**Background**

Schools want a first mechanism project that pupils can build in a lesson or two and then drive. We need a construction kit for a walking brachiosaurus robot, for children of eight and over. It is a cheap product, sold by the class set. We are a laser-cutting shop. There is no budget for moulds, and nobody to count dozens of small loose parts into bags.

**Goals**

- It walks forwards and backwards on a level desk without falling, and stops when the child lets go of the control. Steering isn't needed.
- It covers a metre of desk in 30 seconds or less.
- It reads at once as a brachiosaurus, and pupils can see how the legs are driven.
- It stands by itself with the power off.
- Pupils build it with a screwdriver and their hands, without glue or solder.

**Constraints**

- Volume: 20,000 kits a year.
- Built size: at most 340 mm long and 210 mm high, for the classroom shelf.
- Mass: under 180 g complete, with cells.
- Supply: 3 V from two AA cells, about 1 W when walking, 4 hours of running on a set.
- The cells sit behind a cover that needs a tool to open.
- Packing: everything fits a flat carton of 330 x 240 x 40 mm inside.
- Use: indoors, dry, handled roughly. Children will hold a foot while the motor runs, and nothing may break.
- Sheet stock varies by 0.2 mm either way in thickness. The kit must go together with any sheet we receive.
- Safety: EN 71-1 and EN IEC 62115 for toys.

The designer's answer:

## What the desk and the child ask

A metre in 30 s is 33 mm/s. I expect the walker to weigh about 90 g, or 0.9 N. The hard load is a held foot: the motor stalls and its whole torque goes into one leg.

Positions below run from the motor shaft, x toward the tail and z up. Layers are measured from the centre plane.

## One motor, four legs

A TT gear motor is cheap, runs on 3 V and has a shaft end on each side. At 3 V it turns at 90 rpm free and stalls at about 39 mN·m. I allow 20 mN·m lasting.

| Choice | Taken | Alternative, and why it loses |
|---|---|---|
| Motors | one | Two would steer, which nobody asks for, and add 30 g |
| Crank | disc 5 mm off centre | A crank pin needs a separate arm and a small pivot that wears its hole in thin sheet |
| Front leg's upper guide | fork sliding on a fixed post | A rocker adds a piece and two pivots on each side |
| Rear leg | link from the front leg | A second driven shaft needs gears or a belt |
| Cells | in a wired handset | On the back, 46 g more raises the peak torque from 12 to about 18 mN·m, close to the lasting limit |
| Control | two changeover buttons | Radio needs a board at each end |

## Stride and balance

The front leg hangs on the eccentric, with its guide post 36 mm above the shaft and its ankle 48 mm below the eccentric. Its stroke is 2 x 5 x (36 + 48) / 36 = 23 mm, and it lifts 10 mm. A 53.5 mm link swings the rear leg through about 25 degrees, or 21 mm at the ankle. The sides are half a turn apart, so diagonal feet move together.

The rear feet never lift far, so the danger is tipping toward the raised front foot. I estimate the centre of mass at 29 mm behind the shaft. At the end of a forward stride the planted front ankle is at 2 mm and the opposite rear ankle at 79. A line through them crosses the centre plane at 40, behind the centre of mass, and the body would tip. Both feet therefore end the stride on their toes, about 17 mm further forward, which brings the line to 23. The front foot is set 4 degrees toes-down for this. A longer throw would eat into that 6 mm margin, so it stays at 5.

## Torque at the crank

The worst moment, with everything counted at once and friction at 0.4:

- lifting the whole weight: 0.88 N x 5 mm = 4.4 mN·m
- rubbing on the eccentric's rim: 0.88 x 0.4 x 10 mm = 3.5 mN·m
- dragging a foot: 0.88 x 0.4 x 11.7 mm = 4.1 mN·m

That makes 12 mN·m against 20 lasting. At an average of about 8, speed falls to 90 x (1 - 8/39) = 72 rpm, and the 0.15 V lost in the handset's fuse takes about 5 more. The rear stroke then gives 2 x 21 x 67/60 = 47 mm/s before slip.

At stall in mid-stroke the eccentric pushes the leg with 39 / 5 = 7.8 N. Near the ends of the stroke the force can rise until friction limits it, which a test must settle. With the foot held and the fork at its longest reach, the post takes 7.8 x 48/89 = 4.2 N. That bends a fork prong 3.8 mm wide over 13.8 mm: 58 N·mm / 6.0 mm³ = 10 MPa. I take 20 MPa as safe for thin plywood in its plane.

## Layers beside the motor

The gearbox is 18.8 mm wide, and the side plates clamp it. The decks are 0.2 mm narrower there, so the four body screws beside it pull the plates onto the motor and not onto the decks. The motor's collars locate the crank axis, and its peg and the decks keep it from turning.

| Layer | From the centre plane, mm |
|---|---|
| Side plate | 9.4 to 11.9 |
| Rubbing strips | to 15.2 |
| Leg, 2.5 thick | between 15.2 and 18.4 |
| Post cap and eccentric cover | 18.4 to 20.9 |
| Link | 18.7 to 21.2 |

The strips hold the legs 2.1 mm clear of the body screws' heads. Each leg has 0.7 mm of end play. Link screws must be left with 1 mm of slack, so that they don't clamp the joint.

## Joints that accept any sheet

A slot cut tight for 2.5 mm sheet won't take 2.7. So every slot is 0.25 mm wider than nominal, and the grip of 0.08 mm comes from cut edges, whose size doesn't follow the thickness. The neck's jaws are the exception: they span the decks' faces, so their grip varies with the sheet. Small crush nibs, 2.42 mm apart, steady the sheet. The body and foot screws go edgewise into a 1.8 mm slit in a tab and bite both walls. Screwed tabs stop 0.4 mm short, so the head draws the joint tight.

## Pieces and how they are made

Acrylic weighs about twice as much as plywood and cracks at snaps and edge screws. One 2.5 mm plywood serves for all 42 wooden pieces. They stay on small bridges in one painted sheet of about 300 x 215 mm, so nobody counts them. At an estimated 9 minutes a sheet, the year takes 3,000 laser hours: two machines on one shift.

| Pieces | Count | Material and process | What it asks of the shape |
|---|---|---|---|
| Side plates, decks | 4 | plywood, laser-cut, painted | flat, joined by tabs in slots |
| Neck, tail | 2 | same | flat silhouettes that lock by shape |
| Post halves, rings, caps | 12 | same | stepped strips, halved into a cross |
| Eccentrics, covers | 6 | same | flats in the eccentrics' shaft hole |
| Legs, links, feet | 10 | same | the legs run on wood with 0.5 mm of play |
| Rubbing strips | 8 | same | a tab and rounded ends |
| Screws, 2.3 x 7 | 18 | bought, steel | blunt ends; link screws come 1 mm through the legs |
| Gear motor, handset, cells | 1 set | bought | standard sizes |

## The lead

The lead's two cores twist through the motor's tags. The lead leaves through a 2 mm eye in the upper deck, with a knot below it, so a pull loads the deck and not the tags. Either button puts plus on one core. Released, both cores lie on minus and the motor stops.

A resettable fuse behind the handset's plus contact is meant to cut off a long stall. It holds 0.35 A and trips at 0.75 A. The motor has about 3 ohms and I allow the fuse 0.5, which gives a stall 3 / 3.5 = 0.86 A. Fresh cells and the lead add about 0.5 ohms, so it draws nearer 3 / 4 = 0.75 A and may not trip the fuse. Walking loses 0.3 x 0.5 = 0.15 V. The held-foot sums leave this loss out, to be safe.

## Building and repairing it

1. Thread and knot the lead, then twist it onto the tags.
2. Screw both decks to the right side plate and lay in the motor.
3. Push on the neck until its barb snaps, then the tail.
4. Push in the posts. The rear one locks the tail.
5. Screw on the left side plate.
6. On each side press on rings, eccentrics and strips. Build the legs with links and feet, hang them, then fit covers and caps.
7. Put in the cells.

The legs of one side come off again after two screws and two caps. Cells need one screw.

## Check against the brief

- Walks both ways on the level: to be tested. Backward is the weaker direction. I expect an occasional lurch, and across a slope it may fall.
- A metre in 30 s: to be tested; 38 to 47 mm/s expected on fresh cells. At 1.2 V a cell it is 2 x 21 x 49/60 = 34 before slip, a likely miss, so a faster motor must be worked out.
- Stops on release: met by the switch circuit.
- Reads as a brachiosaurus, drive visible: silhouette and open linkage provided; to be tested with pupils.
- Stands unpowered: to be tested. It rests on three feet, partly on a screw head, and leans about 3 degrees.
- Screwdriver and hands only: to be tested with children, and timed against a lesson or two. No joint needs glue or solder, but the neck's snap takes an estimated 13 N.
- Length and height: met, 298 and 183 mm as it stands, against 340 and 210.
- Mass: met by estimate, 150 g against 180: walker 90, cells 46, handset 14.
- Supply: 3 V met. 0.3 A x 3 V = 0.9 W, and 2 Ah / 0.3 A = 6.7 h against 4 h; both to be tested.
- Cell cover: met, screwed.
- Carton: height met, as the sheet and the 26 mm high handset stack to 28.5 mm of 40. The nest isn't in the model yet; it must be drawn to show that 300 x 215 mm holds all the pieces.
- Held foot: to be tested at every point of the stroke. The fork holds on paper in mid-stroke.
- Indoors, dry, handled roughly: plywood suits a dry room. Drops aren't worked out; they must be tested, and the neck or tail widened where it breaks.
- Sheet of 2.3 to 2.7 mm: to be tested at both ends. The thickest leaves legs 0.3 mm of end play before paint and makes the neck stiffer to push on. Its slots leave 2.75 - 2.7 = 0.05 mm for paint, and must be widened for a thicker coat. The thinnest leaves about 0.1 mm of rattle at the nibs. Screwed tabs 2.3 mm deep would end flush in it, and the heads might not draw the joint tight. The tabs are therefore cut 2.1 mm deep, which leaves 2.3 - 2.1 = 0.2 mm to draw up.
- Toy standards: to be tested, also for fingers caught in the open linkage, whose gaps may have to change. Without a fuse a stalled motor would draw about 1 A for as long as a button is held, so heating is the point to watch. The handset's resettable fuse carries the 0.3 A of walking but may not trip at a stall, even on fresh cells; how hot the motor gets before it trips must be tested, and it costs a little voltage and money. Tired cells may stall the motor at less than 0.75 A and not trip the fuse, so the heating must be tested with them too. The handset needs a surer cut-off, such as a timer, before release. The fuse holds only 0.35 - 0.3 = 0.05 A more than walking draws, and less when it is warm, so a long walk must be tested for false trips.
- Cheap: not costed; the bought parts need quotes. One stock, no moulds and no bagging of wooden parts point the right way. The 18 screws must come ready bagged.

Unsoldered tags and plain wooden bearings, which will wear, keep the build simple but stay open. A wear test must show how long both last; loose tags would need crimped clips, and worn bearings bushes.

design.py (build123d, millimetres) builds the pieces and their assembly, and ends with product, the parts list, where each made piece names the folder of its shop programs. Its other words: bodies: what moves as one, the first standing still; joins: how the copies of a body hold; joints: a tree, each at 0 in the pose drawn; loops: pins that close a linkage; cables: drawn only; order: each copy with the way it comes from, and how far; show: about six seconds of the product at work; along: threaded on before the wire is fixed; yearly: how many are made in a year; spec: the ratings, loads, sizes and flows of such a product; drives: what moves each axis; balances: it walks, flies, swims or balances.

FILE: design.py
"""Walking brachiosaurus kit: laser-cut plywood, one TT gear motor, a wired handset.

Body sizes start at the motor shaft: x toward the tail, z up, y across, the left side at -y.
Wooden pieces are drawn flat as they lie on the laser, from z = 0 to the sheet's thickness.
"""
from math import acos, atan2, copysign, cos, degrees, hypot, radians, sin

from build123d import *


# Sheet and fits
T = 2.5  # plywood, 2.3 to 2.7 as bought
GRIP = 0.08  # interference of a pushed joint, between cut edges, so that any sheet holds
SLIP = 0.25  # every slot is so much wider than the sheet, and the slot of a screwed tab so much longer
NIB_R, NIB_IN = 0.5, 1  # crush nibs steady the sheet in a pushed slot and give way to a thick one
RUN = 0.5  # play of a bearing of wood on wood
MOTOR_PLAY = 0.3  # of the motor between the decks
DRAW = 0.1  # the decks stand back beside the gearbox, so that the body screws clamp it between the side plates
LEAD_IN = 0.4  # chamfer on tabs, steps and the mouths of slits
TAB_DEPTH = T - 0.4  # screwed tabs end short even in the thinnest sheet, so that the head draws the joint tight

# Tapping screws 2.3 x 7 with a low washer head and a blunt end, as a toy needs
SCREW_D, SCREW_L, SCREW_PITCH, SCREW_END = 2.3, 7, 0.8, 0.3
FLANGE_D, FLANGE_H, HEAD_D, HEAD_H = 4.6, 0.4, 3.6, 1.2
PILOT, CLEARANCE = 1.8, 2.6
SCREW_SLIT = SCREW_L + 0.5  # depth of a slit under the screw's head

# Linkage
THROW = 5  # shaft to the centre of the eccentric; the front foot lifts twice this
TIE = 6.5  # shaft to the screw that ties the cover to both eccentrics
GUIDE = (0, 36)  # upper post, on which the forks slide
HIP = (65, 0)  # rear post
LUG = 20  # eccentric to the front link screw
ARM = 36  # hip to the rear link screw
LINK = 53.5

CRANK = 41  # left eccentric, from rearward toward up
PITCH, ROLL, SHAFT_HEIGHT = 1.9, -3.3, 54.15

# TT gear motor, 1:48, 90 rpm at 3 V, to its standard sizes
MOTOR_NOSE, MOTOR_H, MOTOR_W, NOSE_R = -11.2, 22.5, 18.8, 5
GEARBOX_END, CRADLE_END, CRADLE_W = 25.6, 36, 17.2
NOSE_TAB, NOSE_TAB_HOLE = 5, 2.6
MOUNT_X, MOUNT_PITCH, MOUNT_D = 20.6, 17.5, 3
PEG_X, PEG_D, PEG_H = 11, 4, 2
PIN_X, PIN_Z, PIN_D = 23.6, 9.5, 1.6
CASE_SCREW_X, CASE_SCREW_Z, CASE_SCREW_D, CASE_SCREW_L, CASE_SCREW_SEAT = 23, 5.8, 2, 14, 1.5
SEAM = 0.3  # width and depth of the line where two moulded shells meet
HOOK_X, HOOK_L, HOOK_H, HOOK_TOP = 30, 2.6, 5, 10.6
CAN_D, CAN_W, CAN_END, END_CAP_END, BOSS_D, BOSS_END = 20.2, 15.2, 44.5, 49.5, 10, 52.2
STRAP_H, STRAP_T, STRAP_START, STRAP_EYE = 9, 0.8, 26.5, 7
TAG_X, TAG_Z, TAG_W, TAG_T, TAG_H, TAG_L, TAG_EYE = 47, 5.7, 1.8, 0.3, 0.6, 4.6, 0.8
SHAFT_D, SHAFT_FLATS, SHAFT_L, FLAT_L = 5.4, 3.6, 36.8, 7.9
COLLAR_D, COLLAR_H, SHAFT_HOLE, SHAFT_HOLE_L = 7.2, 0.8, 1.9, 7

# Layers, from the centre plane to each one's inner face
BAY = MOTOR_W / 2  # side plate; the motor is clamped between the two
FLANK = BAY + T  # rings and rubbing strips
STRIP_H = 3.3
LEG_Y = FLANK + STRIP_H + 0.2
CAP_Y = LEG_Y + T + RUN  # the caps' seat leaves the legs end play in the thickest sheet, painted
COVER_Y = SHAFT_L / 2
LINK_GAP = 1
LINK_Y = LEG_Y + T + LINK_GAP - 0.2

# Side plate: runs of points from corner to corner
SIDE_OUTLINE = [
    [(0, 34.5), (20, 34.5), (35, 33.5), (52, 30.5), (70, 25), (90, 14.5), (96.5, 7), (99.5, -3), (97, -13), (90, -20.5)],
    [(90, -20.5), (80, -22), (70, -26), (61, -28), (52, -27.5), (44.5, -26)],
    [(44.5, -26), (37, -27.5), (29, -28.5), (19, -26.5), (7, -23), (-2, -22), (-10, -20)],
    [(-10, -20), (-19, -10.5), (-24, 3), (-24, 15), (-19.5, 27), (-8, 34.5)],
]
LOBE_D = 18.5
SEAT_PLAY, PEG_FLOAT = 0.2, 0.4  # the TT motor's collars set the crank axis; its peg, in a short slot, takes the torque
WINDOW_X, WINDOW_L, WINDOW_H = 41, 29, 12
BAY_Z = (MOTOR_H + MOTOR_PLAY) / 2
DECK_Z = BAY_Z + T / 2  # middle of each deck above and below the shaft
TAB_L = 8
TABS = (-3.5, 20, 50.5)
STRIP_X, STRIP_Z, STRIP_L = (4, HIP[0]), 18.5, 27

# Decks above and below the motor
DECK_FRONT = -16
UPPER_END, UPPER_NECK_SLIT, UPPER_TAIL_SLIT, UPPER_SCREWS = 85, -1, 74.5, TABS[1:]
LOWER_END, LOWER_NECK_SLIT, LOWER_TAIL_SLIT, LOWER_SCREWS = 73, 4.5, 65, TABS[1:2]
LEAD_EYE, LEAD_EYE_D, LEAD_SLIT_W = (74.5, -5.5), 2, 0.5  # the slit is narrower than a core, and the eye than the lead's knot

# Posts, each of two halves crossed: width of each step
POST_MIDDLE, POST_SEAT, POST_JOURNAL, POST_END = 12, 10, 8, 6.5
POST_L = 2 * (CAP_Y + T + 0.5)
JOURNAL_BORE = round(hypot(POST_JOURNAL, T) + RUN, 1)  # the legs run on the corners of the cross
CAP_D, COVER_D = 11.5, 24
RING_D, ECCENTRIC_D = 15, 20

# Neck
UPPER_JAW_END, LOWER_JAW_END = 7.5, 20.5
JAW_Z = DECK_Z + (T - GRIP) / 2  # the jaws are a push fit over both decks
NOSE_NOTCH, TAB_NOTCH, TAB_NOTCH_H, TAB_NOTCH_R = -12.5, -18.5, 6, 2
BARB_X, BARB_L, BARB_H = 14, 3.5, 0.8  # on the lower jaw, which springs open until the barb drops into a hole in the lower deck
NECK_JAWS = [(LOWER_JAW_END, -JAW_Z - LEAD_IN), (LOWER_JAW_END - LEAD_IN, -JAW_Z),
             (BARB_X + BARB_L, -JAW_Z), (BARB_X, BARB_H - JAW_Z), (BARB_X, -JAW_Z), (LOWER_NECK_SLIT, -JAW_Z), (LOWER_NECK_SLIT, -BAY_Z),
             (NOSE_NOTCH, -BAY_Z), (NOSE_NOTCH, BAY_Z), (UPPER_NECK_SLIT, BAY_Z), (UPPER_NECK_SLIT, JAW_Z),
             (UPPER_JAW_END - LEAD_IN, JAW_Z), (UPPER_JAW_END, JAW_Z + LEAD_IN), (UPPER_JAW_END, 22)]
NECK_OUTLINE = [
    [(-9, 32), (-18, 32.5), (-26, 35), (-34, 42), (-41, 53), (-45.5, 66), (-51, 94), (-55, 107), (-61, 117), (-68.5, 122.5), (-76.5, 125)],  # nape
    [(-76.5, 125), (-78, 126.2), (-79.8, 126.6), (-82, 125.4), (-83.1, 123.3), (-83.7, 121), (-85, 119.6), (-87.3, 118.7), (-88.9, 117.5),
     (-89.1, 116.2), (-88.2, 115.2), (-86.8, 115.2), (-84.8, 115.9), (-82.6, 117.7)],  # brow, snout and upper lip
    [(-82.2, 117.3), (-84.5, 115.4), (-86.6, 114.6)],  # lower lip: the mouth is cut on both sides, 0.5 wide
    [(-86.6, 114.6), (-87.3, 113.6), (-86.7, 112.3), (-85, 111.8), (-83.2, 112.6), (-81.5, 113.9)],  # chin
    [(-81.5, 113.9), (-72, 111.5), (-65, 105), (-61.5, 97), (-61, 85), (-60.5, 72), (-58, 57), (-53, 42), (-45, 26), (-35.5, 12), (-26, 1.5)],  # throat
    [(-26, 1.5), (-24.5, -6), (-20, -14), (-10, -19.5), (0, -21), (LOWER_JAW_END, -21)],  # chest
]
EYE, EYE_D = (-80.5, 123.7), 1.2

# Tail
TAIL_FRONT, TAIL_TOP, TAIL_BOTTOM = 56, 15.5, -18  # the root, between the side plates
TAIL_NOTCH = POST_MIDDLE + 2 * RUN
CLAW_L, CLAW_H = 4, 1.5  # two claws in the notch reach round the rear post, which locks the tail in
TAIL_OUTLINE = [
    [(TAIL_FRONT, TAIL_BOTTOM), (TAIL_FRONT, BAY_Z - LEAD_IN)],
    [(TAIL_FRONT + LEAD_IN, BAY_Z)],
    [(UPPER_TAIL_SLIT, BAY_Z), (UPPER_TAIL_SLIT, TAIL_TOP)],
    [(86, TAIL_TOP), (112, 3), (130, -4), (150, -10), (169, -15), (188, -17.5), (202, -18), (208, -19), (213.2, -21.2),
     (213.5, -22), (212.5, -22.3), (206, -21.5), (197, -21), (188, -22), (176, -24), (157, -25.5), (134, -24.5), (106, -21), (80, TAIL_BOTTOM)],
]

FORK_W, FORK_ROOT, FORK_TIP, FORK_SLOT_END, FORK_TIP_R = 16.5, 22.5, 44.5, 24, 1
LUG_W = 15
FRONT_ANKLE, FRONT_ANKLE_SLANT, FRONT_ANKLE_W = (-10, -48), 4, 12
FRONT_SHIN = [(-12, 16.5), (-14, 7), (-13.5, -1), (-11.5, -11), (-10, -22), (-10.5, -31), (-12.5, -40)]
FRONT_CALF = [(-3.5, -43), (-1.5, -35.5), (2.5, -26), (9, -16), (13.5, -LUG_W / 2)]
FRONT_SHOULDER = [(15, LUG_W / 2), (12, 16.5)]
ARM_W = 14.5
REAR_ANKLE, REAR_ANKLE_SLANT, REAR_ANKLE_W = (-1.5, -48), -12, 17
REAR_THIGH = [(-ARM_W / 2, 22.5), (-12.5, 15), (-15, 4), (-13, -7), (-8.5, -17), (-4, -25.5)]
REAR_SHIN = [(-5, -34), (-7.5, -41)]
REAR_CALF = [(6.7, -39), (7, -28), (8, -17), (10, -11), (16, -2.5), (19.5, 7.5), (16.5, 18), (ARM_W / 2, 24)]
LINK_W = 11.5

# Foot, from the middle of its slot; the narrow side goes inward
ANKLE_TAB_L = 7
FOOT_HEEL = [(-13.5, -14.7), (0, -13.5), (7.5, -9.5), (10, -3), (8.3, 3.5), (3, 8), (-6, 11), (-13.5, 11.7)]
FOOT_TOES = [FOOT_HEEL[-1], (-16.5, 9.2), (-15.5, 5.5), (-18.7, 2.3), (-17, -1.5), (-18.7, -5.3), (-15.5, -8.5), (-16.5, -12.2), FOOT_HEEL[0]]

# Handset, bought complete; it lies on the floor beyond the tail
HANDSET_AT = (290, -85)
HANDSET_L, HANDSET_W, HANDSET_H, HANDSET_R, HANDSET_EDGE = 80, 32, 20, 5, 1.5
BUTTON_X, BUTTON_Y, BUTTON_D, BUTTON_H, BUTTON_SUNK, BUTTON_TRAVEL = -31, 7, 6, 6, 2.5, 1.5
CELL_D, CELL_L, CELL_TIP_D, CELL_TIP_L = 14.3, 50.3, 5.1, 1.2  # AA, IEC LR6
CELL_Y, CELL_Z = 7.4, 8.8
CELL_BAY_START, CELL_BAY_END, CELL_BAY_H = -21.5, 33, 16.5
CONTACT_T, CONTACT_H, CONTACT_LIP = 0.3, 10, 0.8
FUSE_D, FUSE_T = 7.4, 3.1  # resettable fuse, a disc behind the plus contact
SPRING_L = CELL_BAY_END - CELL_BAY_START - CELL_L - 2 * CONTACT_T
LID_T, LID_TONGUE, LID_BOSS_W, LID_BOSS_H, LID_SCREW_X, LID_SCREW_SEAT = 1.2, 2, 7, 3, 36.5, 1.8
LID_PLAY, LID_EDGE = 0.1, 1
RIB_X, RIB_PITCH, RIB_L, RIBS, ARROW_L = -5, 2, 8, 4, 6  # thumb grip on the cover, between two arrows
GRIP_H, RAMP_L = 18, 4  # the grip is lower than the end with the buttons
NOTCH_R, NOTCH_DEPTH = 5, 1
LEAD_CORE, LEAD_ENTRY, LEAD_Z = 0.9, 5, 9


def polar(length, angle, start=(0, 0)):
    return start[0] + length * cos(radians(angle)), start[1] + length * sin(radians(angle))


def draw(runs):
    """A closed outline: a spline through each run of three points or more, straight lines elsewhere."""
    for run, following in zip(runs, runs[1:] + runs[:1]):
        if len(run) > 2:
            Spline(*run)
        elif len(run) == 2:
            Line(*run)
        if run[-1] != following[0]:
            Line(run[-1], following[0])


def add_nibs(places, y=0):
    """A pair of crush nibs at each of these places along a slot."""
    with Locations([(x, y + side * ((T - GRIP) / 2 + NIB_R)) for x in places for side in (-1, 1)]):
        Circle(NIB_R)


def cut_socket(length):
    """A slot whose ends grip the cut edges of a tab of that length."""
    Rectangle(length - GRIP, T + SLIP, mode=Mode.SUBTRACT)
    add_nibs((NIB_IN - length / 2, length / 2 - NIB_IN))


def cut_cross(width):
    """A hole that is a push fit on a post's step of that width."""
    with PolarLocations(0, 2, angular_range=180):
        cut_socket(width)


def cut_slit(mouth, end, y=0):
    """A slit along x for the sheet, flared at its mouth, with nibs near both ends."""
    half, inward = (T + SLIP) / 2, copysign(1, end - mouth)
    throat = mouth + inward * LEAD_IN
    edge = [(mouth, half + LEAD_IN), (throat, half), (end, half)]
    corners = [(x, y + side) for x, side in edge] + [(x, y - side) for x, side in edge[::-1]]
    Polygon(*corners[::1 if mouth > end else -1], align=None, mode=Mode.SUBTRACT)
    add_nibs((throat + inward * NIB_IN, end - inward * NIB_IN), y)


def add_tab(length, width):
    """A rectangle with a lead-in at each corner."""
    x, y = length / 2, width / 2
    half = [(x, y - LEAD_IN), (x - LEAD_IN, y), (LEAD_IN - x, y), (-x, y - LEAD_IN)]
    Polygon(*half, *[(-u, -v) for u, v in half], align=None)


def add_ankle_tab(ankle, slant):
    """The tab that goes through the foot, slit for the screw."""
    with Locations(Location(ankle, slant)):
        add_tab(ANKLE_TAB_L, 2 * TAB_DEPTH)
        with Locations((0, -T)):
            Rectangle(PILOT, 2 * SCREW_SLIT, mode=Mode.SUBTRACT)


def side_plate(peg_hole):
    with BuildPart() as plate:
        with BuildSketch():
            with BuildLine():
                draw(SIDE_OUTLINE)
            make_face()
            with Locations(GUIDE):
                Circle(LOBE_D / 2)
            Circle((COLLAR_D + SEAT_PLAY) / 2, mode=Mode.SUBTRACT)
            with Locations(GUIDE, HIP):
                cut_cross(POST_SEAT)
            with Locations((WINDOW_X, 0)):  # clears the hook of the motor's strap
                Rectangle(WINDOW_L, WINDOW_H, mode=Mode.SUBTRACT)
            with Locations([(x, z) for x in TABS for z in (DECK_Z, -DECK_Z)]):
                Rectangle(TAB_L + SLIP, T + SLIP, mode=Mode.SUBTRACT)
            with Locations([(x, z) for x in STRIP_X for z in (STRIP_Z, -STRIP_Z)]):
                cut_socket(TAB_L)
            if peg_hole:
                with Locations((PEG_X, 0)):  # takes the locating peg of the TT motor
                    SlotCenterToCenter(PEG_FLOAT, PEG_D + SEAT_PLAY, mode=Mode.SUBTRACT)
        extrude(amount=T)
    return plate.part


def make_right_side_plate():
    return side_plate(peg_hole=True)


def make_left_side_plate():
    return side_plate(peg_hole=False)


def deck(end, neck_slit, tail_slit, screws, upper):
    with BuildPart() as plate:
        with BuildSketch():
            with Locations(((DECK_FRONT + end) / 2, 0)):
                Rectangle(end - DECK_FRONT, 2 * (BAY - DRAW))
            with Locations(((CRADLE_END + end) / 2, 0)):
                Rectangle(end - CRADLE_END, 2 * BAY)
            with Locations([(x, 0) for x in TABS]):
                add_tab(TAB_L, 2 * (BAY + TAB_DEPTH))
            with Locations([(x, y) for x in screws for y in (FLANK, -FLANK)]):
                Rectangle(PILOT, 2 * SCREW_SLIT, mode=Mode.SUBTRACT)
            cut_slit(DECK_FRONT, neck_slit)
            cut_slit(end, tail_slit)
            if upper:
                with Locations(LEAD_EYE):
                    Circle(LEAD_EYE_D / 2, mode=Mode.SUBTRACT)
                    Rectangle(end - LEAD_EYE[0], LEAD_SLIT_W, align=(Align.MIN, Align.CENTER), mode=Mode.SUBTRACT)
            else:
                with Locations((BARB_X + BARB_L / 2, 0)):  # catches the neck's barb
                    Rectangle(BARB_L + SLIP, T + SLIP, mode=Mode.SUBTRACT)
        extrude(amount=T)
    return plate.part


def make_upper_deck():
    return deck(UPPER_END, UPPER_NECK_SLIT, UPPER_TAIL_SLIT, UPPER_SCREWS, upper=True)


def make_lower_deck():
    return deck(LOWER_END, LOWER_NECK_SLIT, LOWER_TAIL_SLIT, LOWER_SCREWS, upper=False)


def make_post_half():
    with BuildPart() as half:
        with BuildSketch():
            Rectangle(2 * BAY, POST_MIDDLE)
            add_tab(2 * FLANK, POST_SEAT)
            add_tab(2 * CAP_Y, POST_JOURNAL)
            add_tab(POST_L, POST_END)
            cut_slit(POST_L / 2, 0)
        extrude(amount=T)
    return half.part


def make_neck():
    with BuildPart() as neck:
        with BuildSketch():
            with BuildLine():
                draw(NECK_OUTLINE + [[corner] for corner in NECK_JAWS])
            make_face()
            with Locations((NOSE_NOTCH, 0)):  # clears the motor's nose tab; rounded, as the jaws spring here
                RectangleRounded(2 * (NOSE_NOTCH - TAB_NOTCH), TAB_NOTCH_H, TAB_NOTCH_R, mode=Mode.SUBTRACT)
            with Locations(EYE):
                Circle(EYE_D / 2, mode=Mode.SUBTRACT)
        extrude(amount=T)
    return neck.part


def make_tail():
    with BuildPart() as tail:
        with BuildSketch():
            with BuildLine():
                draw(TAIL_OUTLINE)
            make_face()
            with Locations((TAIL_FRONT, 0)):  # astride the rear post
                SlotCenterToCenter(2 * (HIP[0] - TAIL_FRONT), TAIL_NOTCH, mode=Mode.SUBTRACT)
            with Locations([(HIP[0] - T / 2 - SLIP, side * TAIL_NOTCH / 2) for side in (-1, 1)]):
                Rectangle(CLAW_L, 2 * CLAW_H, align=(Align.MAX, Align.CENTER))
            cut_slit(TAIL_FRONT, LOWER_TAIL_SLIT, -DECK_Z)
        extrude(amount=T)
    return tail.part


def make_post_ring():
    with BuildPart() as ring:
        with BuildSketch():
            Circle(RING_D / 2)
            cut_cross(POST_JOURNAL)
        extrude(amount=T)
    return ring.part


def make_post_cap():
    with BuildPart() as cap:
        with BuildSketch():
            Circle(CAP_D / 2)
            cut_cross(POST_END)
        extrude(amount=T)
    return cap.part


def make_rubbing_strip():
    with BuildPart() as strip:
        with BuildSketch():
            with Locations((0, STRIP_H / 2)):
                SlotOverall(STRIP_L, STRIP_H)
            add_tab(TAB_L, 2 * T)
        extrude(amount=T)
    return strip.part


def make_eccentric():
    with BuildPart() as disc:
        with BuildSketch():
            Circle(ECCENTRIC_D / 2)
            with Locations((TIE - THROW, 0)):
                Circle(PILOT / 2, mode=Mode.SUBTRACT)
        extrude(amount=T)
        with BuildSketch():  # a push fit on the TT motor's shaft, 5.4 across and 3.6 over its flats
            with Locations((-THROW, 0)):
                Circle((SHAFT_D - GRIP) / 2)
                Rectangle(SHAFT_FLATS - GRIP, SHAFT_D, mode=Mode.INTERSECT)
        extrude(amount=T, mode=Mode.SUBTRACT)
    return disc.part


def make_eccentric_cover():
    with BuildPart() as cover:
        with BuildSketch():
            Circle(COVER_D / 2)
            with Locations((-THROW, 0), (TIE - THROW, 0)):
                Circle(CLEARANCE / 2, mode=Mode.SUBTRACT)
        extrude(amount=T)
    return cover.part


def make_front_leg():
    toe, heel = (polar(way * FRONT_ANKLE_W / 2, FRONT_ANKLE_SLANT, FRONT_ANKLE) for way in (-1, 1))
    with BuildPart() as leg:
        with BuildSketch() as shape:
            with BuildLine():
                draw([[(-FORK_W / 2, FORK_ROOT), *FRONT_SHIN, toe], [heel, *FRONT_CALF],
                      [*FRONT_SHOULDER, (FORK_W / 2, FORK_ROOT)], [(FORK_W / 2, FORK_TIP), (-FORK_W / 2, FORK_TIP)]])
            make_face()
            with Locations((LUG / 2, 0)):
                SlotCenterToCenter(LUG, LUG_W)
            with Locations((0, FORK_TIP)):
                SlotOverall(2 * (FORK_TIP - FORK_SLOT_END), JOURNAL_BORE, rotation=90, mode=Mode.SUBTRACT)
            fillet(shape.vertices().group_by(Axis.Y)[-1], FORK_TIP_R)
            add_ankle_tab(FRONT_ANKLE, FRONT_ANKLE_SLANT)
            Circle((ECCENTRIC_D + RUN) / 2, mode=Mode.SUBTRACT)
            with Locations((LUG, 0)):
                Circle(PILOT / 2, mode=Mode.SUBTRACT)
        extrude(amount=T)
    return leg.part


def make_rear_leg():
    toe, heel = (polar(way * REAR_ANKLE_W / 2, REAR_ANKLE_SLANT, REAR_ANKLE) for way in (-1, 1))
    with BuildPart() as leg:
        with BuildSketch():
            with BuildLine():
                draw([REAR_THIGH, [REAR_THIGH[-1], *REAR_SHIN, toe], [heel, *REAR_CALF]])
            make_face()
            with Locations((0, ARM / 2)):
                SlotCenterToCenter(ARM, ARM_W, rotation=90)
            add_ankle_tab(REAR_ANKLE, REAR_ANKLE_SLANT)
            Circle(JOURNAL_BORE / 2, mode=Mode.SUBTRACT)
            with Locations((0, ARM)):
                Circle(PILOT / 2, mode=Mode.SUBTRACT)
        extrude(amount=T)
    return leg.part


def make_link():
    with BuildPart() as link:
        with BuildSketch():
            with Locations((LINK / 2, 0)):
                SlotCenterToCenter(LINK, LINK_W)
            with Locations((0, 0), (LINK, 0)):
                Circle(CLEARANCE / 2, mode=Mode.SUBTRACT)
        extrude(amount=T)
    return link.part


def make_foot():
    with BuildPart() as foot:
        with BuildSketch():
            with BuildLine():
                Spline(*FOOT_HEEL)
                for k in range(0, len(FOOT_TOES) - 1, 2):
                    ThreePointArc(*FOOT_TOES[k:k + 3])
            make_face()
            Rectangle(ANKLE_TAB_L + SLIP, T + SLIP, mode=Mode.SUBTRACT)
        extrude(amount=T)
    return foot.part


# Bought pieces


def cross_recess():
    with BuildPart() as recess:
        for plane in (Plane.XZ, Plane.YZ):
            with BuildSketch(plane):
                Polygon((-1.2, HEAD_H), (-0.4, 0.1), (0.4, 0.1), (1.2, HEAD_H), align=None)
            extrude(amount=0.3, both=True)
    return recess.part


def make_screw():
    with BuildPart() as screw:
        with BuildSketch(Plane.XZ):
            with BuildLine():
                Polyline((0, HEAD_H), (0, -SCREW_L), (SCREW_D / 2 - SCREW_END, -SCREW_L), (SCREW_D / 2, SCREW_END - SCREW_L), (SCREW_D / 2, 0),
                         (FLANGE_D / 2, 0), (FLANGE_D / 2, FLANGE_H), (HEAD_D / 2, FLANGE_H), (HEAD_D / 2, HEAD_H - 0.7))
                RadiusArc((HEAD_D / 2, HEAD_H - 0.7), (HEAD_D / 2 - 0.7, HEAD_H), -0.7)
                Line((HEAD_D / 2 - 0.7, HEAD_H), (0, HEAD_H))
            make_face()
        revolve(axis=Axis.Z)
        add(cross_recess(), mode=Mode.SUBTRACT)
    return screw.part


def make_gearbox_screw():
    with BuildPart() as screw:
        Cylinder(HEAD_D / 2, HEAD_H, align=(Align.CENTER, Align.CENTER, Align.MIN))
        fillet(screw.edges().sort_by(Axis.Z)[-1], 0.5)
        Cylinder(CASE_SCREW_D / 2, CASE_SCREW_L, align=(Align.CENTER, Align.CENTER, Align.MAX))
        add(cross_recess(), mode=Mode.SUBTRACT)
    return screw.part


def flatted_round(x, diameter, width):
    """A section across the motor at x: a circle with two flats."""
    with BuildSketch(Plane.YZ.offset(x)) as section:
        Circle(diameter / 2)
        Rectangle(width, diameter, mode=Mode.INTERSECT)
    return section.sketch


def make_gearbox():
    with BuildPart() as box:
        with BuildSketch(Plane.XZ) as side:
            with Locations((MOTOR_NOSE, 0)):
                Rectangle(GEARBOX_END - MOTOR_NOSE, MOTOR_H, align=(Align.MIN, Align.CENTER))
            fillet(side.vertices().group_by(Axis.X)[0], NOSE_R)
            with Locations((MOUNT_X, MOUNT_PITCH / 2), (MOUNT_X, -MOUNT_PITCH / 2)):
                Circle(MOUNT_D / 2, mode=Mode.SUBTRACT)
            with Locations((PIN_X, PIN_Z), (PIN_X, -PIN_Z)):
                Circle(PIN_D / 2, mode=Mode.SUBTRACT)
        extrude(amount=MOTOR_W / 2, both=True)
        with Locations([Location((CASE_SCREW_X, MOTOR_W / 2, z), (-90, 0, 0)) for z in (CASE_SCREW_Z, -CASE_SCREW_Z)]):
            CounterBoreHole(CASE_SCREW_D / 2, HEAD_D / 2 + 0.1, CASE_SCREW_SEAT, CASE_SCREW_SEAT + CASE_SCREW_L + 1)
        with BuildSketch(Plane.XZ):  # seam of the two halves
            with Locations((MOTOR_NOSE, 0)):
                Rectangle(GEARBOX_END - MOTOR_NOSE, MOTOR_H, align=(Align.MIN, Align.CENTER))
            with Locations((GEARBOX_END, 0)):
                RectangleRounded(2 * (GEARBOX_END - MOTOR_NOSE - SEAM), MOTOR_H - 2 * SEAM, NOSE_R - SEAM, mode=Mode.SUBTRACT)
        extrude(amount=SEAM / 2, both=True, mode=Mode.SUBTRACT)
        with BuildSketch(Plane.XZ):
            with Locations((MOTOR_NOSE - NOSE_TAB / 2, 0)):
                Rectangle(NOSE_TAB, NOSE_TAB)
                Circle(NOSE_TAB_HOLE / 2, mode=Mode.SUBTRACT)
        extrude(amount=T / 2, both=True)
        extrude(flatted_round(GEARBOX_END, MOTOR_H, CRADLE_W), CRADLE_END - GEARBOX_END)
        with Locations((HOOK_X, 0, 0)):
            Box(HOOK_L, 2 * HOOK_TOP, HOOK_H)
        extrude(flatted_round(GEARBOX_END, CAN_D, CAN_W), CRADLE_END - GEARBOX_END, mode=Mode.SUBTRACT)
        with BuildSketch(Plane.XZ):
            with Locations((PEG_X, 0)):
                Circle(PEG_D / 2)
        extrude(amount=-MOTOR_W / 2 - PEG_H)
        Cylinder(COLLAR_D / 2, MOTOR_W + 2 * COLLAR_H, rotation=(90, 0, 0))
        Cylinder(SHAFT_D / 2 + 0.05, SHAFT_L, rotation=(90, 0, 0), mode=Mode.SUBTRACT)
    return box.part


def make_output_shaft():
    with BuildPart() as shaft:
        Cylinder(SHAFT_D / 2, SHAFT_L)
        with Locations([(x * (SHAFT_FLATS + SHAFT_D) / 2, 0, z * (SHAFT_L - FLAT_L) / 2) for x in (-1, 1) for z in (-1, 1)]):
            Box(SHAFT_D, SHAFT_D, FLAT_L, mode=Mode.SUBTRACT)
        with Locations((0, 0, SHAFT_L / 2), (0, 0, -SHAFT_L / 2)):
            Cylinder(SHAFT_HOLE / 2, 2 * SHAFT_HOLE_L, mode=Mode.SUBTRACT)
    return shaft.part


def make_motor_can():
    with BuildPart() as can:
        extrude(flatted_round(GEARBOX_END, CAN_D, CAN_W), CAN_END - GEARBOX_END)
    return can.part


def make_motor_end_cap():
    with BuildPart() as cap:
        extrude(flatted_round(CAN_END, CAN_D, CAN_W), END_CAP_END - CAN_END)
        fillet(cap.faces().sort_by(Axis.X)[-1].edges(), 1)
        with BuildSketch(Plane.YZ.offset(END_CAP_END)):
            Circle(BOSS_D / 2)
        extrude(amount=BOSS_END - END_CAP_END)
    return cap.part


def make_motor_strap():
    with BuildPart() as strap:
        with BuildSketch() as loop:
            for grow, mode in ((STRAP_T, Mode.ADD), (0, Mode.SUBTRACT)):
                RectangleRounded(2 * (BOSS_END + grow), CRADLE_W + 2 * grow, 3 + grow, mode=mode)
            Rectangle(4 * BOSS_END, MOTOR_H, align=(Align.MAX, Align.CENTER), mode=Mode.SUBTRACT)
            Rectangle(2 * STRAP_START, MOTOR_H, mode=Mode.SUBTRACT)
        extrude(amount=STRAP_H / 2, both=True)
        with Locations((HOOK_X - HOOK_L / 2, 0, 0)):
            Box(STRAP_EYE, 2 * HOOK_TOP, HOOK_H + 0.4, align=(Align.MIN, Align.CENTER, Align.CENTER), mode=Mode.SUBTRACT)
    return strap.part


def make_motor_tag():
    """Folded back, away from the can and the side plate: its eye stands free behind the end cap, and the strap lies between the two tags."""
    with BuildPart() as tag:
        with BuildSketch():
            Polygon((0, 0), (0, -TAG_H), (TAG_L, -TAG_H), (TAG_L, TAG_T - TAG_H), (TAG_T, TAG_T - TAG_H), (TAG_T, 0), align=None)
        extrude(amount=TAG_W / 2, both=True)
        with Locations((TAG_L - TAG_W / 2, 0, 0)):
            Cylinder(TAG_EYE / 2, 2 * TAG_H, rotation=(90, 0, 0), mode=Mode.SUBTRACT)
    return tag.part


def make_handset():
    with BuildPart() as case:
        with BuildSketch():
            RectangleRounded(HANDSET_L, HANDSET_W, HANDSET_R)
        extrude(amount=HANDSET_H)
        with BuildSketch(Plane.XZ):
            Polygon((CELL_BAY_START, HANDSET_H), (CELL_BAY_START + RAMP_L, GRIP_H), (HANDSET_L, GRIP_H), (HANDSET_L, HANDSET_H), align=None)
        extrude(amount=HANDSET_W, both=True, mode=Mode.SUBTRACT)
        fillet([edge for edge in case.edges().filter_by(Axis.Y) if abs(edge.center().X - CELL_BAY_START) < 2 * RAMP_L], RAMP_L)
        rim = [edge for edge in case.edges() if edge.bounding_box().min.Z > CELL_BAY_H and abs(edge.center().Y) > HANDSET_R]
        fillet(rim, HANDSET_EDGE)
        fillet(case.faces().sort_by(Axis.Z)[0].edges(), LID_EDGE)
        with BuildSketch(Plane.XY.offset(LEAD_Z)):  # seam of the shell under the buttons
            with Locations((CELL_BAY_START, 0)):
                Rectangle(HANDSET_L, HANDSET_W, align=(Align.MAX, Align.CENTER))
            RectangleRounded(HANDSET_L - 2 * SEAM, HANDSET_W - 2 * SEAM, HANDSET_R - SEAM, mode=Mode.SUBTRACT)
        extrude(amount=SEAM / 2, both=True, mode=Mode.SUBTRACT)
        with Locations((CELL_BAY_START, HANDSET_W / 2, 0), (CELL_BAY_START, -HANDSET_W / 2, 0)):
            Box(SEAM, 2 * SEAM, 2 * LEAD_Z + SEAM, align=(Align.MAX, Align.CENTER, Align.CENTER), mode=Mode.SUBTRACT)
        with Locations((HANDSET_L / 2 + NOTCH_R - NOTCH_DEPTH, 0, GRIP_H)):  # finger notch
            Cylinder(NOTCH_R, GRIP_H, mode=Mode.SUBTRACT)
        corner = (Align.MIN, Align.CENTER, Align.MIN)
        with Locations((CELL_BAY_START, 0, 0)):
            Box(HANDSET_L, HANDSET_W, LID_T, align=corner, mode=Mode.SUBTRACT)
            Box(HANDSET_L, LID_BOSS_W, LID_BOSS_H, align=corner, mode=Mode.SUBTRACT)
        with Locations((CELL_BAY_START + CONTACT_LIP, 0, 0)):
            Box(CELL_BAY_END - CELL_BAY_START - 2 * CONTACT_LIP, 4 * CELL_Y, CELL_BAY_H, align=corner, mode=Mode.SUBTRACT)
        for y in (CELL_Y, -CELL_Y):  # the contacts sit in pockets, behind lips
            with Locations((CELL_BAY_START + CONTACT_T, y, 0)):
                Box(CELL_BAY_END - CELL_BAY_START - 2 * CONTACT_T, CONTACT_H - 2 * CONTACT_LIP, CELL_Z + CONTACT_H / 2 - CONTACT_LIP, align=corner, mode=Mode.SUBTRACT)
            with Locations((CELL_BAY_START + CONTACT_T / 2, y, CELL_Z)):
                Box(CONTACT_T, CONTACT_H, CONTACT_H, mode=Mode.SUBTRACT)
        with Locations((CELL_BAY_END - CONTACT_T / 2, 0, CELL_Z)):
            Box(CONTACT_T, 2 * CELL_Y + CONTACT_H, CONTACT_H, mode=Mode.SUBTRACT)
        with Locations((CELL_BAY_START, -CELL_Y, CELL_Z)):  # for the fuse
            Cylinder(FUSE_D / 2 + 0.1, 2 * FUSE_T, rotation=(0, 90, 0), mode=Mode.SUBTRACT)
        with Locations((CELL_BAY_START - LID_TONGUE, 0, LID_T / 2)):
            Box(LID_TONGUE, LID_BOSS_W, LID_T / 2, align=corner, mode=Mode.SUBTRACT)
        with Locations(Location((BUTTON_X, 0, 0), (180, 0, 0))):  # for the screw that closes the case
            CounterBoreHole(PILOT / 2, FLANGE_D / 2 + 0.2, LID_SCREW_SEAT, LID_SCREW_SEAT + SCREW_SLIT)
        with Locations((LID_SCREW_X, 0, LID_BOSS_H)):
            Cylinder(PILOT / 2, 2 * SCREW_L, mode=Mode.SUBTRACT)
        with Locations((BUTTON_X, BUTTON_Y, HANDSET_H), (BUTTON_X, -BUTTON_Y, HANDSET_H)):
            Cylinder(BUTTON_D / 2 + 0.1, 2 * (BUTTON_SUNK + BUTTON_TRAVEL), mode=Mode.SUBTRACT)
        with Locations((-HANDSET_L / 2, 0, LEAD_Z)):
            Cylinder(LEAD_CORE + 0.1, 2 * LEAD_ENTRY, rotation=(0, 90, 0), mode=Mode.SUBTRACT)
    return case.part


def make_cell_cover():
    with BuildPart() as lid:
        with BuildSketch():
            RectangleRounded(HANDSET_L, HANDSET_W, HANDSET_R)
        extrude(amount=LID_T)
        fillet(lid.faces().sort_by(Axis.Z)[0].edges(), LID_EDGE)
        split(bisect_by=Plane.YZ.offset(CELL_BAY_START))
        with BuildSketch():  # thumb grip
            with Locations((RIB_X, 0)):
                with GridLocations(RIB_PITCH, 0, RIBS, 1):
                    Rectangle(RIB_PITCH / 2, RIB_L)
                with PolarLocations((RIBS + 1) * RIB_PITCH / 2, 2):
                    Polygon((0, -RIB_L / 2), (ARROW_L, 0), (0, RIB_L / 2), align=None)
        extrude(amount=SEAM, mode=Mode.SUBTRACT)
        corner = (Align.MIN, Align.CENTER, Align.MIN)
        with Locations((CELL_BAY_START - LID_TONGUE, 0, LID_T / 2)):
            Box(LID_TONGUE, LID_BOSS_W - LID_PLAY, LID_T / 2, align=corner)
        with Locations((CELL_BAY_END, 0, 0)):
            Box(HANDSET_L / 2 - CELL_BAY_END, LID_BOSS_W - LID_PLAY, LID_BOSS_H, align=corner)
        with Locations(Location((LID_SCREW_X, 0, 0), (180, 0, 0))):
            CounterBoreHole(CLEARANCE / 2, FLANGE_D / 2 + 0.2, LID_SCREW_SEAT)
    return lid.part


def make_button():
    with BuildPart() as button:
        Cylinder(BUTTON_D / 2, BUTTON_SUNK + BUTTON_H, align=(Align.CENTER, Align.CENTER, Align.MIN))
        fillet(button.edges().sort_by(Axis.Z)[-1], 0.8)
    return button.part


def contact(width, spring_y):
    """A plate on the cell bay's end wall, facing +x, with a conical spring if it meets a cell's minus."""
    with BuildPart() as plate:
        Box(CONTACT_T, width, CONTACT_H, align=(Align.MIN, Align.CENTER, Align.CENTER))
        if spring_y is not None:
            with BuildSketch(Plane.XY.shift_origin((CONTACT_T, spring_y))):
                Polygon((0, 3.4), (SPRING_L, 1.9), (SPRING_L, 2.5), (0, 4), align=None)
            revolve(axis=Axis((0, spring_y, 0), (1, 0, 0)))
    return plate.part


def make_plus_contact():
    return contact(CONTACT_H, None)


def make_minus_contact():
    return contact(CONTACT_H, 0)


def make_bridge_contact():
    return contact(2 * CELL_Y + CONTACT_H, CELL_Y)


def make_fuse():
    with BuildPart() as fuse:
        Cylinder(FUSE_D / 2, FUSE_T, align=(Align.CENTER, Align.CENTER, Align.MIN))
    return fuse.part


def make_cell():
    with BuildPart() as cell:
        Cylinder(CELL_D / 2, CELL_L - CELL_TIP_L, align=(Align.CENTER, Align.CENTER, Align.MIN))
        chamfer(cell.edges().filter_by(GeomType.CIRCLE), 0.4)
        Cylinder(CELL_TIP_D / 2, CELL_L, align=(Align.CENTER, Align.CENTER, Align.MIN))
    return cell.part



LEFT, RIGHT = -1, 1
SIDES = (LEFT, RIGHT)
BODY = Pos(0, 0, SHAFT_HEIGHT) * Rot(ROLL, PITCH, 0)


def heading(start, end):
    return degrees(atan2(end[1] - start[1], end[0] - start[0]))


def linkage(crank):
    """Place and angle of the eccentric, front leg, link and rear leg of one side."""
    centre = polar(THROW, crank)
    front = heading(centre, GUIDE) - 90
    lug = polar(LUG, front, centre)
    span = hypot(lug[0] - HIP[0], lug[1] - HIP[1])
    arm = heading(lug, HIP) + 180 - degrees(acos((span**2 + ARM**2 - LINK**2) / (2 * span * ARM)))
    top = polar(ARM, arm, HIP)
    return {"eccentric": (centre, crank), "front": (centre, front), "link": (lug, heading(lug, top)), "top": (top, 0), "rear": (HIP, arm - 90)}


POSE = {LEFT: linkage(CRANK), RIGHT: linkage(CRANK + 180)}


def upright(y, at=(0, 0), angle=0):
    """A piece on edge, along the body, its middle at y."""
    return BODY * Pos(at[0], y + T / 2, at[1]) * Rot(90, 0, 0) * Rot(0, 0, angle)


def layer(side, inner, at=(0, 0), angle=0):
    """A piece on edge on one side, its inner face that far from the centre plane."""
    return upright(side * (inner + T / 2), at, angle)


def level(x, z, angle=0):
    """A piece lying flat, its middle at z."""
    return BODY * Pos(x, 0, z - T / 2) * Rot(0, 0, angle)


def screwed(side, face, at):
    """A screw driven in from one side, its head on that face."""
    return BODY * Pos(at[0], side * face, at[1]) * Rot(-90 * side, 0, 0)


def sole(side, leg):
    """The middle of a foot's slot, on its underside, z up."""
    ankle, slant = {"front": (FRONT_ANKLE, FRONT_ANKLE_SLANT), "rear": (REAR_ANKLE, REAR_ANKLE_SLANT)}[leg]
    return layer(side, LEG_Y, *POSE[side][leg]) * Pos(*ankle, T / 2) * Rot(0, 0, slant) * Rot(-90, 0, 0) * Pos(0, 0, -T)


def point(x, y, z):
    return [round(v, 3) for v in (BODY * Pos(x, y, z)).position]


def way(x, y, z):
    return [round(v, 5) for v in (Rot(ROLL, PITCH, 0) * Pos(x, y, z)).position]

POSTS = (GUIDE, HIP)
FEET = [(side, leg) for side in SIDES for leg in ("front", "rear")]
BODY_SCREWS = [(x, DECK_Z) for x in UPPER_SCREWS] + [(x, -DECK_Z) for x in LOWER_SCREWS]
STRIPS = [(x, z) for x in STRIP_X for z in (STRIP_Z, -STRIP_Z)]
HANDSET = Pos(*HANDSET_AT, 0) * Rot(0, 0, 180)
FLIPPED = Pos(0, 0, T) * Rot(180, 0, 0)

if __name__ == "__main__":
    post_half, ring, cap, strip = make_post_half(), make_post_ring(), make_post_cap(), make_rubbing_strip()
    eccentric, cover, link, foot = make_eccentric(), make_eccentric_cover(), make_link(), make_foot()
    front_leg, rear_leg, screw, tag = make_front_leg(), make_rear_leg(), make_screw(), make_motor_tag()
    button, cell, gearbox_screw = make_button(), make_cell(), make_gearbox_screw()
    assembly = Compound(children=[
        layer(RIGHT, BAY) * make_right_side_plate(),  # Right side plate-1
        layer(LEFT, BAY) * make_left_side_plate(),  # Left side plate-1
        level(0, DECK_Z) * make_upper_deck(),  # Upper deck-1
        level(0, -DECK_Z) * make_lower_deck(),  # Lower deck-1
        upright(0) * make_neck(),  # Neck-1
        upright(0) * make_tail(),  # Tail-1
        *[BODY * Pos(x, 0, z) * Rot(0, turn, 0) * Rot(0, 0, 90 - 2 * turn) * Pos(0, 0, -T / 2) * post_half for x, z in POSTS for turn in (0, 90)],  # Post half
        *[layer(side, FLANK, at) * ring for side in SIDES for at in POSTS],  # Post ring
        *[layer(side, CAP_Y, at) * cap for side in SIDES for at in POSTS],  # Post cap
        *[level(x, z, 90 - 90 * side) * Pos(0, FLANK) * strip for side in SIDES for x, z in STRIPS],  # Rubbing strip
        *[layer(side, COVER_Y - k * T, *POSE[side]["eccentric"]) * eccentric for side in SIDES for k in (2, 1)],  # Eccentric
        *[layer(side, COVER_Y, *POSE[side]["eccentric"]) * cover for side in SIDES],  # Eccentric cover
        *[layer(side, LEG_Y, *POSE[side]["front"]) * front_leg for side in SIDES],  # Front leg
        *[layer(side, LEG_Y, *POSE[side]["rear"]) * rear_leg for side in SIDES],  # Rear leg
        *[layer(side, LINK_Y, *POSE[side]["link"]) * link for side in SIDES],  # Link
        *[sole(side, leg) * (FLIPPED if side == RIGHT else Pos()) * foot for side, leg in FEET],  # Foot
        *[screwed(side, FLANK, at) * screw for side in SIDES for at in BODY_SCREWS],  # Body screw
        *[screwed(side, COVER_Y + T, at) * screw for side in SIDES for at in ((0, 0), polar(TIE, POSE[side]["eccentric"][1]))],  # Cover screw
        *[screwed(side, LEG_Y + 2 * T + LINK_GAP, POSE[side][end][0]) * screw for side in SIDES for end in ("link", "top")],  # Link screw
        *[sole(side, leg) * Rot(180, 0, 0) * screw for side, leg in FEET],  # Foot screw
        BODY * make_gearbox(),  # Gearbox-1
        *[screwed(RIGHT, MOTOR_W / 2 - CASE_SCREW_SEAT, (CASE_SCREW_X, z)) * gearbox_screw for z in (CASE_SCREW_Z, -CASE_SCREW_Z)],  # Gearbox screw
        BODY * Rot(90, 0, 0) * Rot(0, 0, CRANK) * make_output_shaft(),  # Output shaft-1
        BODY * make_motor_can(),  # Motor can-1
        BODY * make_motor_end_cap(),  # Motor end cap-1
        BODY * make_motor_strap(),  # Motor strap-1
        *[BODY * Pos(TAG_X, -CAN_W / 2, z) * tag for z in (TAG_Z, -TAG_Z)],  # Motor tag
        HANDSET * make_handset(),  # Handset-1
        HANDSET * Pos(BUTTON_X, 0, LID_SCREW_SEAT) * Rot(180, 0, 0) * screw,  # Handset screw-1
        HANDSET * Pos(BUTTON_X, BUTTON_Y, HANDSET_H - BUTTON_SUNK) * button,  # Green button-1
        HANDSET * Pos(BUTTON_X, -BUTTON_Y, HANDSET_H - BUTTON_SUNK) * button,  # Red button-1
        HANDSET * Pos(CELL_BAY_START, -CELL_Y, CELL_Z) * make_plus_contact(),  # Plus contact-1
        HANDSET * Pos(CELL_BAY_START, CELL_Y, CELL_Z) * make_minus_contact(),  # Minus contact-1
        HANDSET * Pos(CELL_BAY_END, 0, CELL_Z) * Rot(0, 0, 180) * make_bridge_contact(),  # Bridge contact-1
        HANDSET * Pos(CELL_BAY_START, -CELL_Y, CELL_Z) * Rot(0, -90, 0) * make_fuse(),  # Fuse-1
        HANDSET * Pos(CELL_BAY_START + CONTACT_T + SPRING_L, CELL_Y, CELL_Z) * Rot(0, 90, 0) * cell,  # Cell-1
        HANDSET * Pos(CELL_BAY_END - CONTACT_T - SPRING_L, -CELL_Y, CELL_Z) * Rot(0, -90, 0) * cell,  # Cell-2
        HANDSET * make_cell_cover(),  # Cell cover-1
        HANDSET * Pos(LID_SCREW_X, 0, LID_SCREW_SEAT) * Rot(180, 0, 0) * screw,  # Cell cover screw-1
    ])

WOODEN = ["Right side plate", "Left side plate", "Upper deck", "Lower deck", "Neck", "Tail", "Post half", "Post ring", "Post cap",
          "Rubbing strip", "Eccentric", "Eccentric cover", "Front leg", "Rear leg", "Link", "Foot"]
GEAR_MOTOR = "TT gear motor, 130 DC motor 3 V 0.5 W with 1:48 gearbox, double shaft"
REMOTE = "wired handset for 2 AA cells, 3 V 2 A, two changeover push button switches, resettable fuse 0.35 A hold, 0.75 A trip"
SCREW = {"bought": "pan washer head tapping screw 2.3 x 7, blunt end", "finish": "nickel steel", "material": "steel", "grams": 0.25,
         "threads": [{"male": True, "d": SCREW_D, "pitch": -SCREW_PITCH, "from": [0, 0, 0], "to": [0, 0, -SCREW_L]}]}
CONTACTS = ("Plus contact", "Minus contact", "Bridge contact")
ACROSS = way(0, 1, 0)


def copies(name, *numbers):
    return [f"{name}-{n}" for n in numbers]


def pivot(side, y, part):
    x, z = POSE[side][part][0]
    return point(x, side * (y + T / 2), z)


def leg_steps(side):
    """One side, from the rings to the caps."""
    n = SIDES.index(side) + 1
    pair, out = (2 * n - 1, 2 * n), way(0, side, 0)
    legs = [{"put": [f"Front leg-{n}", f"Rear leg-{n}"]},
            {"put": [f"Link-{n}"], "from": out, "travel": 10},
            {"put": copies("Link screw", *pair), "from": out, "travel": 12}]
    for k, leg in zip(pair, ("front", "rear")):
        down = [round(v, 5) for v in -Plane(sole(side, leg)).z_dir]
        legs += [{"put": [f"Foot-{k}"], "from": down, "travel": 10}, {"put": [f"Foot screw-{k}"], "from": down, "travel": 12}]
    return [{"put": copies("Post ring", *pair), "from": out, "travel": 15},
            {"put": [f"Eccentric-{pair[0]}"], "from": out, "travel": 15},
            {"put": [f"Eccentric-{pair[1]}"], "from": out, "travel": 15},
            {"put": copies("Rubbing strip", *range(4 * n - 3, 4 * n + 1)), "from": out, "travel": 15},
            {"group": f"legs {n}", "steps": legs},
            {"put": [f"@legs {n}"], "from": out, "travel": 30},
            {"put": [f"Eccentric cover-{n}"], "from": out, "travel": 10},
            {"put": copies("Cover screw", *pair), "from": out, "travel": 12},
            {"put": copies("Post cap", *pair), "from": out, "travel": 10}]


def in_handset(x, y, z):
    return [round(v, 3) for v in (HANDSET * Pos(x, y, z)).position]


# The lead: from the tags under the rear post to a knot, up through the eye in the upper deck, over the tail and down to the floor.
# A pull draws the knot against the deck and leaves the cores slack at the tags
FROM_TAG = {1: [(54.5, -7.6, 4), (55.5, -7, -2), (58, -6.4, -7.2)], -1: [(54, -7.3, -7), (58, -5.2, -8)]}
TO_KNOT = [(65, -5.5, -9.5), (72, -5.5, -8.5), (75.5, -6, -2.5)]
KNOT = [(75.5, -7, 5), (77.5, -7.2, 9), (81.5, -5.7, 9.5), (83, -3.8, 6), (80, -3.3, 3), (76.2, -4, 4.5), (74.5, -5.2, 8)]
OVER_TAIL = [(*LEAD_EYE, BAY_Z - 0.5), (*LEAD_EYE, BAY_Z + T + 0.5), (76.3, -5.3, 17.7), (80, -4, 19), (85, 0, 18.5), (91, 3.5, 14.5), (106, 5, 1), (124, 6, -14)]
TRAILING = [(146, 5, 24), (168, 5, 21), (189, 5, 18), (208, 5, 14), (217, 6, 10), (227, 7, 6.5), (237, 4, 7.5), (238, -3, 5), (229, -11, 2),
            (225, -17, 1.2), (229, -21, 1.2), (240, -20, 1.5), (253, -19, 1.2), (270, -20, 1.5), (284, -25, 8), (298, -28, 6), (318, -31, 2.5),
            (345, -48, 1.5), (355, -72, 4), (345, -84, 8.5)]


def lead_core(which):
    """One core of the twin lead: 1 from the upper tag, -1 from the lower."""
    apart = which * LEAD_CORE / 2
    tag = (TAG_X + TAG_L - TAG_W / 2, TAG_T / 2 - TAG_H - CAN_W / 2, which * TAG_Z)
    inside = [point(*p) for p in FROM_TAG[which]] + [point(x, y - apart, z) for x, y, z in TO_KNOT + KNOT + OVER_TAIL]
    outside = [[x, y, z + apart] for x, y, z in TRAILING]
    entry = [["body", in_handset(x, 0, LEAD_Z + apart), [-1, 0, 0]] for x in (-HANDSET_L / 2 - 2, LEAD_ENTRY - HANDSET_L / 2)]
    return {"d": LEAD_CORE, "finish": "#cfc4bd plastic", "through": [["body", point(*tag), way(1, 0, 0)], *[["body", p] for p in inside + outside], *entry]}


NAMES = {LEFT: "left", RIGHT: "right"}

product = {
    "name": "Walking brachiosaurus robot kit, toy",
    "yearly": 20000,
    "pieces": {
        # The wooden pieces are cut, painted and shipped nested in one sheet, on small bridges; each is also listed as cut singly, for spares
        **{name: {"folder": name.lower().replace(" ", "_"), "material": "plywood", "finish": "#b4b5b9 paint"} for name in WOODEN},
        "Body screw": SCREW, "Cover screw": SCREW, "Link screw": SCREW, "Foot screw": SCREW,
        "Gearbox": {"bought": GEAR_MOTOR, "finish": "#e6d21e plastic", "material": "ABS", "grams": 11.5},
        "Gearbox screw": {"bought": GEAR_MOTOR, "finish": "nickel steel", "material": "steel"},
        "Output shaft": {"bought": GEAR_MOTOR, "finish": "white plastic", "material": "acetal (POM)", "grams": 1.2},
        "Motor can": {"bought": GEAR_MOTOR, "finish": "zinc steel", "material": "steel", "grams": 16},
        "Motor end cap": {"bought": GEAR_MOTOR, "finish": "black plastic", "material": "PA6", "grams": 1.2},
        "Motor strap": {"bought": GEAR_MOTOR, "finish": "clear", "material": "PVC", "grams": 0.6},
        "Motor tag": {"bought": GEAR_MOTOR, "finish": "copper", "material": "copper"},
        "Handset": {"bought": REMOTE, "finish": "black plastic", "material": "ABS", "grams": 10},
        "Handset screw": {**SCREW, "bought": REMOTE},
        "Green button": {"bought": REMOTE, "finish": "#5fd648 plastic", "material": "ABS"},
        "Red button": {"bought": REMOTE, "finish": "#d8262c plastic", "material": "ABS"},
        **{name: {"bought": REMOTE, "finish": "nickel steel", "material": "spring steel"} for name in CONTACTS},
        "Fuse": {"bought": REMOTE, "finish": "#d9a520 plastic", "grams": 0.3},
        # The cover and its screw come with the handset; they stand apart because they come off for the cells
        "Cell cover": {"bought": "cover of the handset's cell bay", "finish": "black plastic", "material": "ABS", "grams": 2.5},
        "Cell cover screw": SCREW,
        "Cell": {"bought": "CELL AA", "grams": 23},
    },
    "bodies": {
        "body": [],  # takes the handset and its cells too, which only the lead ties to the walker
        "crank": ["Output shaft-1", *copies("Eccentric", 1, 2, 3, 4), *copies("Eccentric cover", 1, 2), *copies("Cover screw", 1, 2, 3, 4)],
        "left front leg": ["Front leg-1", "Foot-1", "Foot screw-1", "Link screw-1"],
        "left link": ["Link-1"],
        "left rear leg": ["Rear leg-1", "Foot-2", "Foot screw-2", "Link screw-2"],
        "right front leg": ["Front leg-2", "Foot-3", "Foot screw-3", "Link screw-3"],
        "right link": ["Link-2"],
        "right rear leg": ["Rear leg-2", "Foot-4", "Foot screw-4", "Link screw-4"],
        "green button": ["Green button-1"],
        "red button": ["Red button-1"],
    },
    "joins": [
        ["Neck-1", "Lower deck-1", "snap"],  # the tail is shut in by the decks' slits and the rear post
        ["Post half-1", "Post half-2", "press"], ["Post half-3", "Post half-4", "press"],
        *[[f"Post half-{k}", plate, "press"] for k in (1, 2, 3, 4) for plate in ("Left side plate-1", "Right side plate-1")],
        *[[f"{disc}-{k}", f"Post half-{half}", "press"] for disc in ("Post ring", "Post cap") for k in (1, 2, 3, 4) for half in ((1, 2) if k % 2 else (3, 4))],
        *[[f"Rubbing strip-{k}", "Left side plate-1" if k <= 4 else "Right side plate-1", "press"] for k in range(1, 9)],
        *[[f"Eccentric-{k}", "Output shaft-1", "press"] for k in (1, 2, 3, 4)],
    ],
    "joints": [
        {"name": "crank", "type": "hinge", "on": "body", "moves": "crank", "at": point(0, 0, 0), "axis": way(0, -1, 0)},
        *[joint for side, name in NAMES.items() for joint in (
            {"name": f"{name} shoulder", "type": "hinge", "on": "crank", "moves": f"{name} front leg", "at": pivot(side, LEG_Y, "front"), "axis": ACROSS},
            {"name": f"{name} link pin", "type": "hinge", "on": f"{name} front leg", "moves": f"{name} link", "at": pivot(side, LINK_Y, "link"), "axis": ACROSS},
            {"name": f"{name} hip", "type": "hinge", "on": "body", "moves": f"{name} rear leg", "at": pivot(side, LEG_Y, "rear"), "axis": ACROSS})],
        # The buttons spring back inside the bought handset
        *[{"name": name, "type": "slide", "on": "body", "moves": f"{colour} button", "at": in_handset(BUTTON_X, y, HANDSET_H), "axis": [0, 0, -1], "range": [0, BUTTON_TRAVEL]}
          for name, colour, y in (("forward", "green", BUTTON_Y), ("backward", "red", -BUTTON_Y))],
    ],
    "loops": [loop for side, name in NAMES.items() for loop in (
        {"between": [f"{name} front leg", "body"], "type": "slot", "at": point(GUIDE[0], side * (LEG_Y + T / 2), GUIDE[1]), "axis": ACROSS,
         "along": way(-sin(radians(POSE[side]["front"][1])), 0, cos(radians(POSE[side]["front"][1])))},
        {"between": [f"{name} link", f"{name} rear leg"], "at": pivot(side, LINK_Y, "top"), "axis": ACROSS})],
    # The TT motor stalls at 0.078 N m on 6 V, so at half that on two cells, where it runs free at 90 rpm; the lasting torque is an estimate.
    # Walking asks 0.008 N m on average and 0.012 at most, and slows it to about 70 rpm.
    "drives": [{"joint": "crank", "by": ["Gearbox-1", "Output shaft-1"], "rated": 0.02, "peak": 0.039, "speed": 540}],
    "balances": True,  # it walks; it has no balance control, and stands on its feet without power
    # The kit is built without solder or plug: the lead is threaded down through the upper deck, knotted, and twisted through the tags' eyes,
    # the core that green makes plus on the upper tag. The handset hangs on it from then on, and is listed where it gets its cells
    "order": [
        {"put": ["Right side plate-1"]},
        {"put": ["Upper deck-1", "Lower deck-1"], "from": way(0, LEFT, 0), "travel": 10},
        {"put": copies("Body screw", 4, 5, 6), "from": way(0, RIGHT, 0), "travel": 12},
        {"put": ["Gearbox-1", *copies("Gearbox screw", 1, 2), "Output shaft-1", "Motor can-1", "Motor end cap-1", "Motor strap-1", *copies("Motor tag", 1, 2)],
         "from": way(0, LEFT, 0), "travel": 35},
        {"put": ["Neck-1"], "from": way(-1, 0, 0), "travel": 50},
        {"put": ["Tail-1"], "from": way(1, 0, 0), "travel": 50},
        *[step for name, k in (("upper post", 1), ("rear post", 3)) for step in (
            {"group": name, "steps": [{"put": [f"Post half-{k}"]}, {"put": [f"Post half-{k + 1}"], "from": way(0, RIGHT, 0), "travel": 45}]},
            {"put": [f"@{name}"], "from": way(0, LEFT, 0), "travel": 40})],
        {"put": ["Left side plate-1"], "from": way(0, LEFT, 0), "travel": 15},
        {"put": copies("Body screw", 1, 2, 3), "from": way(0, LEFT, 0), "travel": 12},
        *leg_steps(LEFT), *leg_steps(RIGHT),
        {"group": "handset", "steps": [
            {"put": ["Handset-1", "Handset screw-1", "Green button-1", "Red button-1", *[f"{name}-1" for name in CONTACTS], "Fuse-1"]},
            {"put": ["Cell-1", "Cell-2"], "from": [0, 0, -1], "travel": 20},
            {"put": ["Cell cover-1"], "from": [-1, 0, 0], "travel": 70},
            {"put": ["Cell cover screw-1"], "from": [0, 0, -1], "travel": 12}]},
        {"put": ["@handset"], "from": [0, 0, 1], "travel": 30},
    ],
    # Supply: one rail, 3 V from two AA cells in series in the handset; 0.15 A running free, 0.3 A walking, about 0.9 A stalled until the fuse trips.
    # Motor: switched by the two changeover buttons through the twin lead (2 x 0.08 mm2), one core to each tag.
    # Green puts plus on one core and red on the other; let go, both lie on minus and the motor stops.
    # Fuse: resettable, in series with the plus contact; it holds 0.35 A and trips at 0.75 A.
    # There is no board, brake, encoder or sensor.
    "cables": [lead_core(1), lead_core(-1)],  # one twin lead, given core by core, as far as the handset's entry
    "show": [
        {"move": {"forward": BUTTON_TRAVEL}, "seconds": 0.3},
        {"move": {"crank": 1440}, "seconds": 3.4, "steady": True},
        {"move": {"forward": 0}, "seconds": 0.3},
        {"move": {"backward": BUTTON_TRAVEL}, "seconds": 0.3},
        {"move": {"crank": 720}, "seconds": 1.7, "steady": True},
        {"move": {"backward": 0}, "seconds": 0.3},
    ],
    "spec": {"grams": 150, "volts": 3, "watts": 1, "run_hours": 4, "use": "toy"},
}
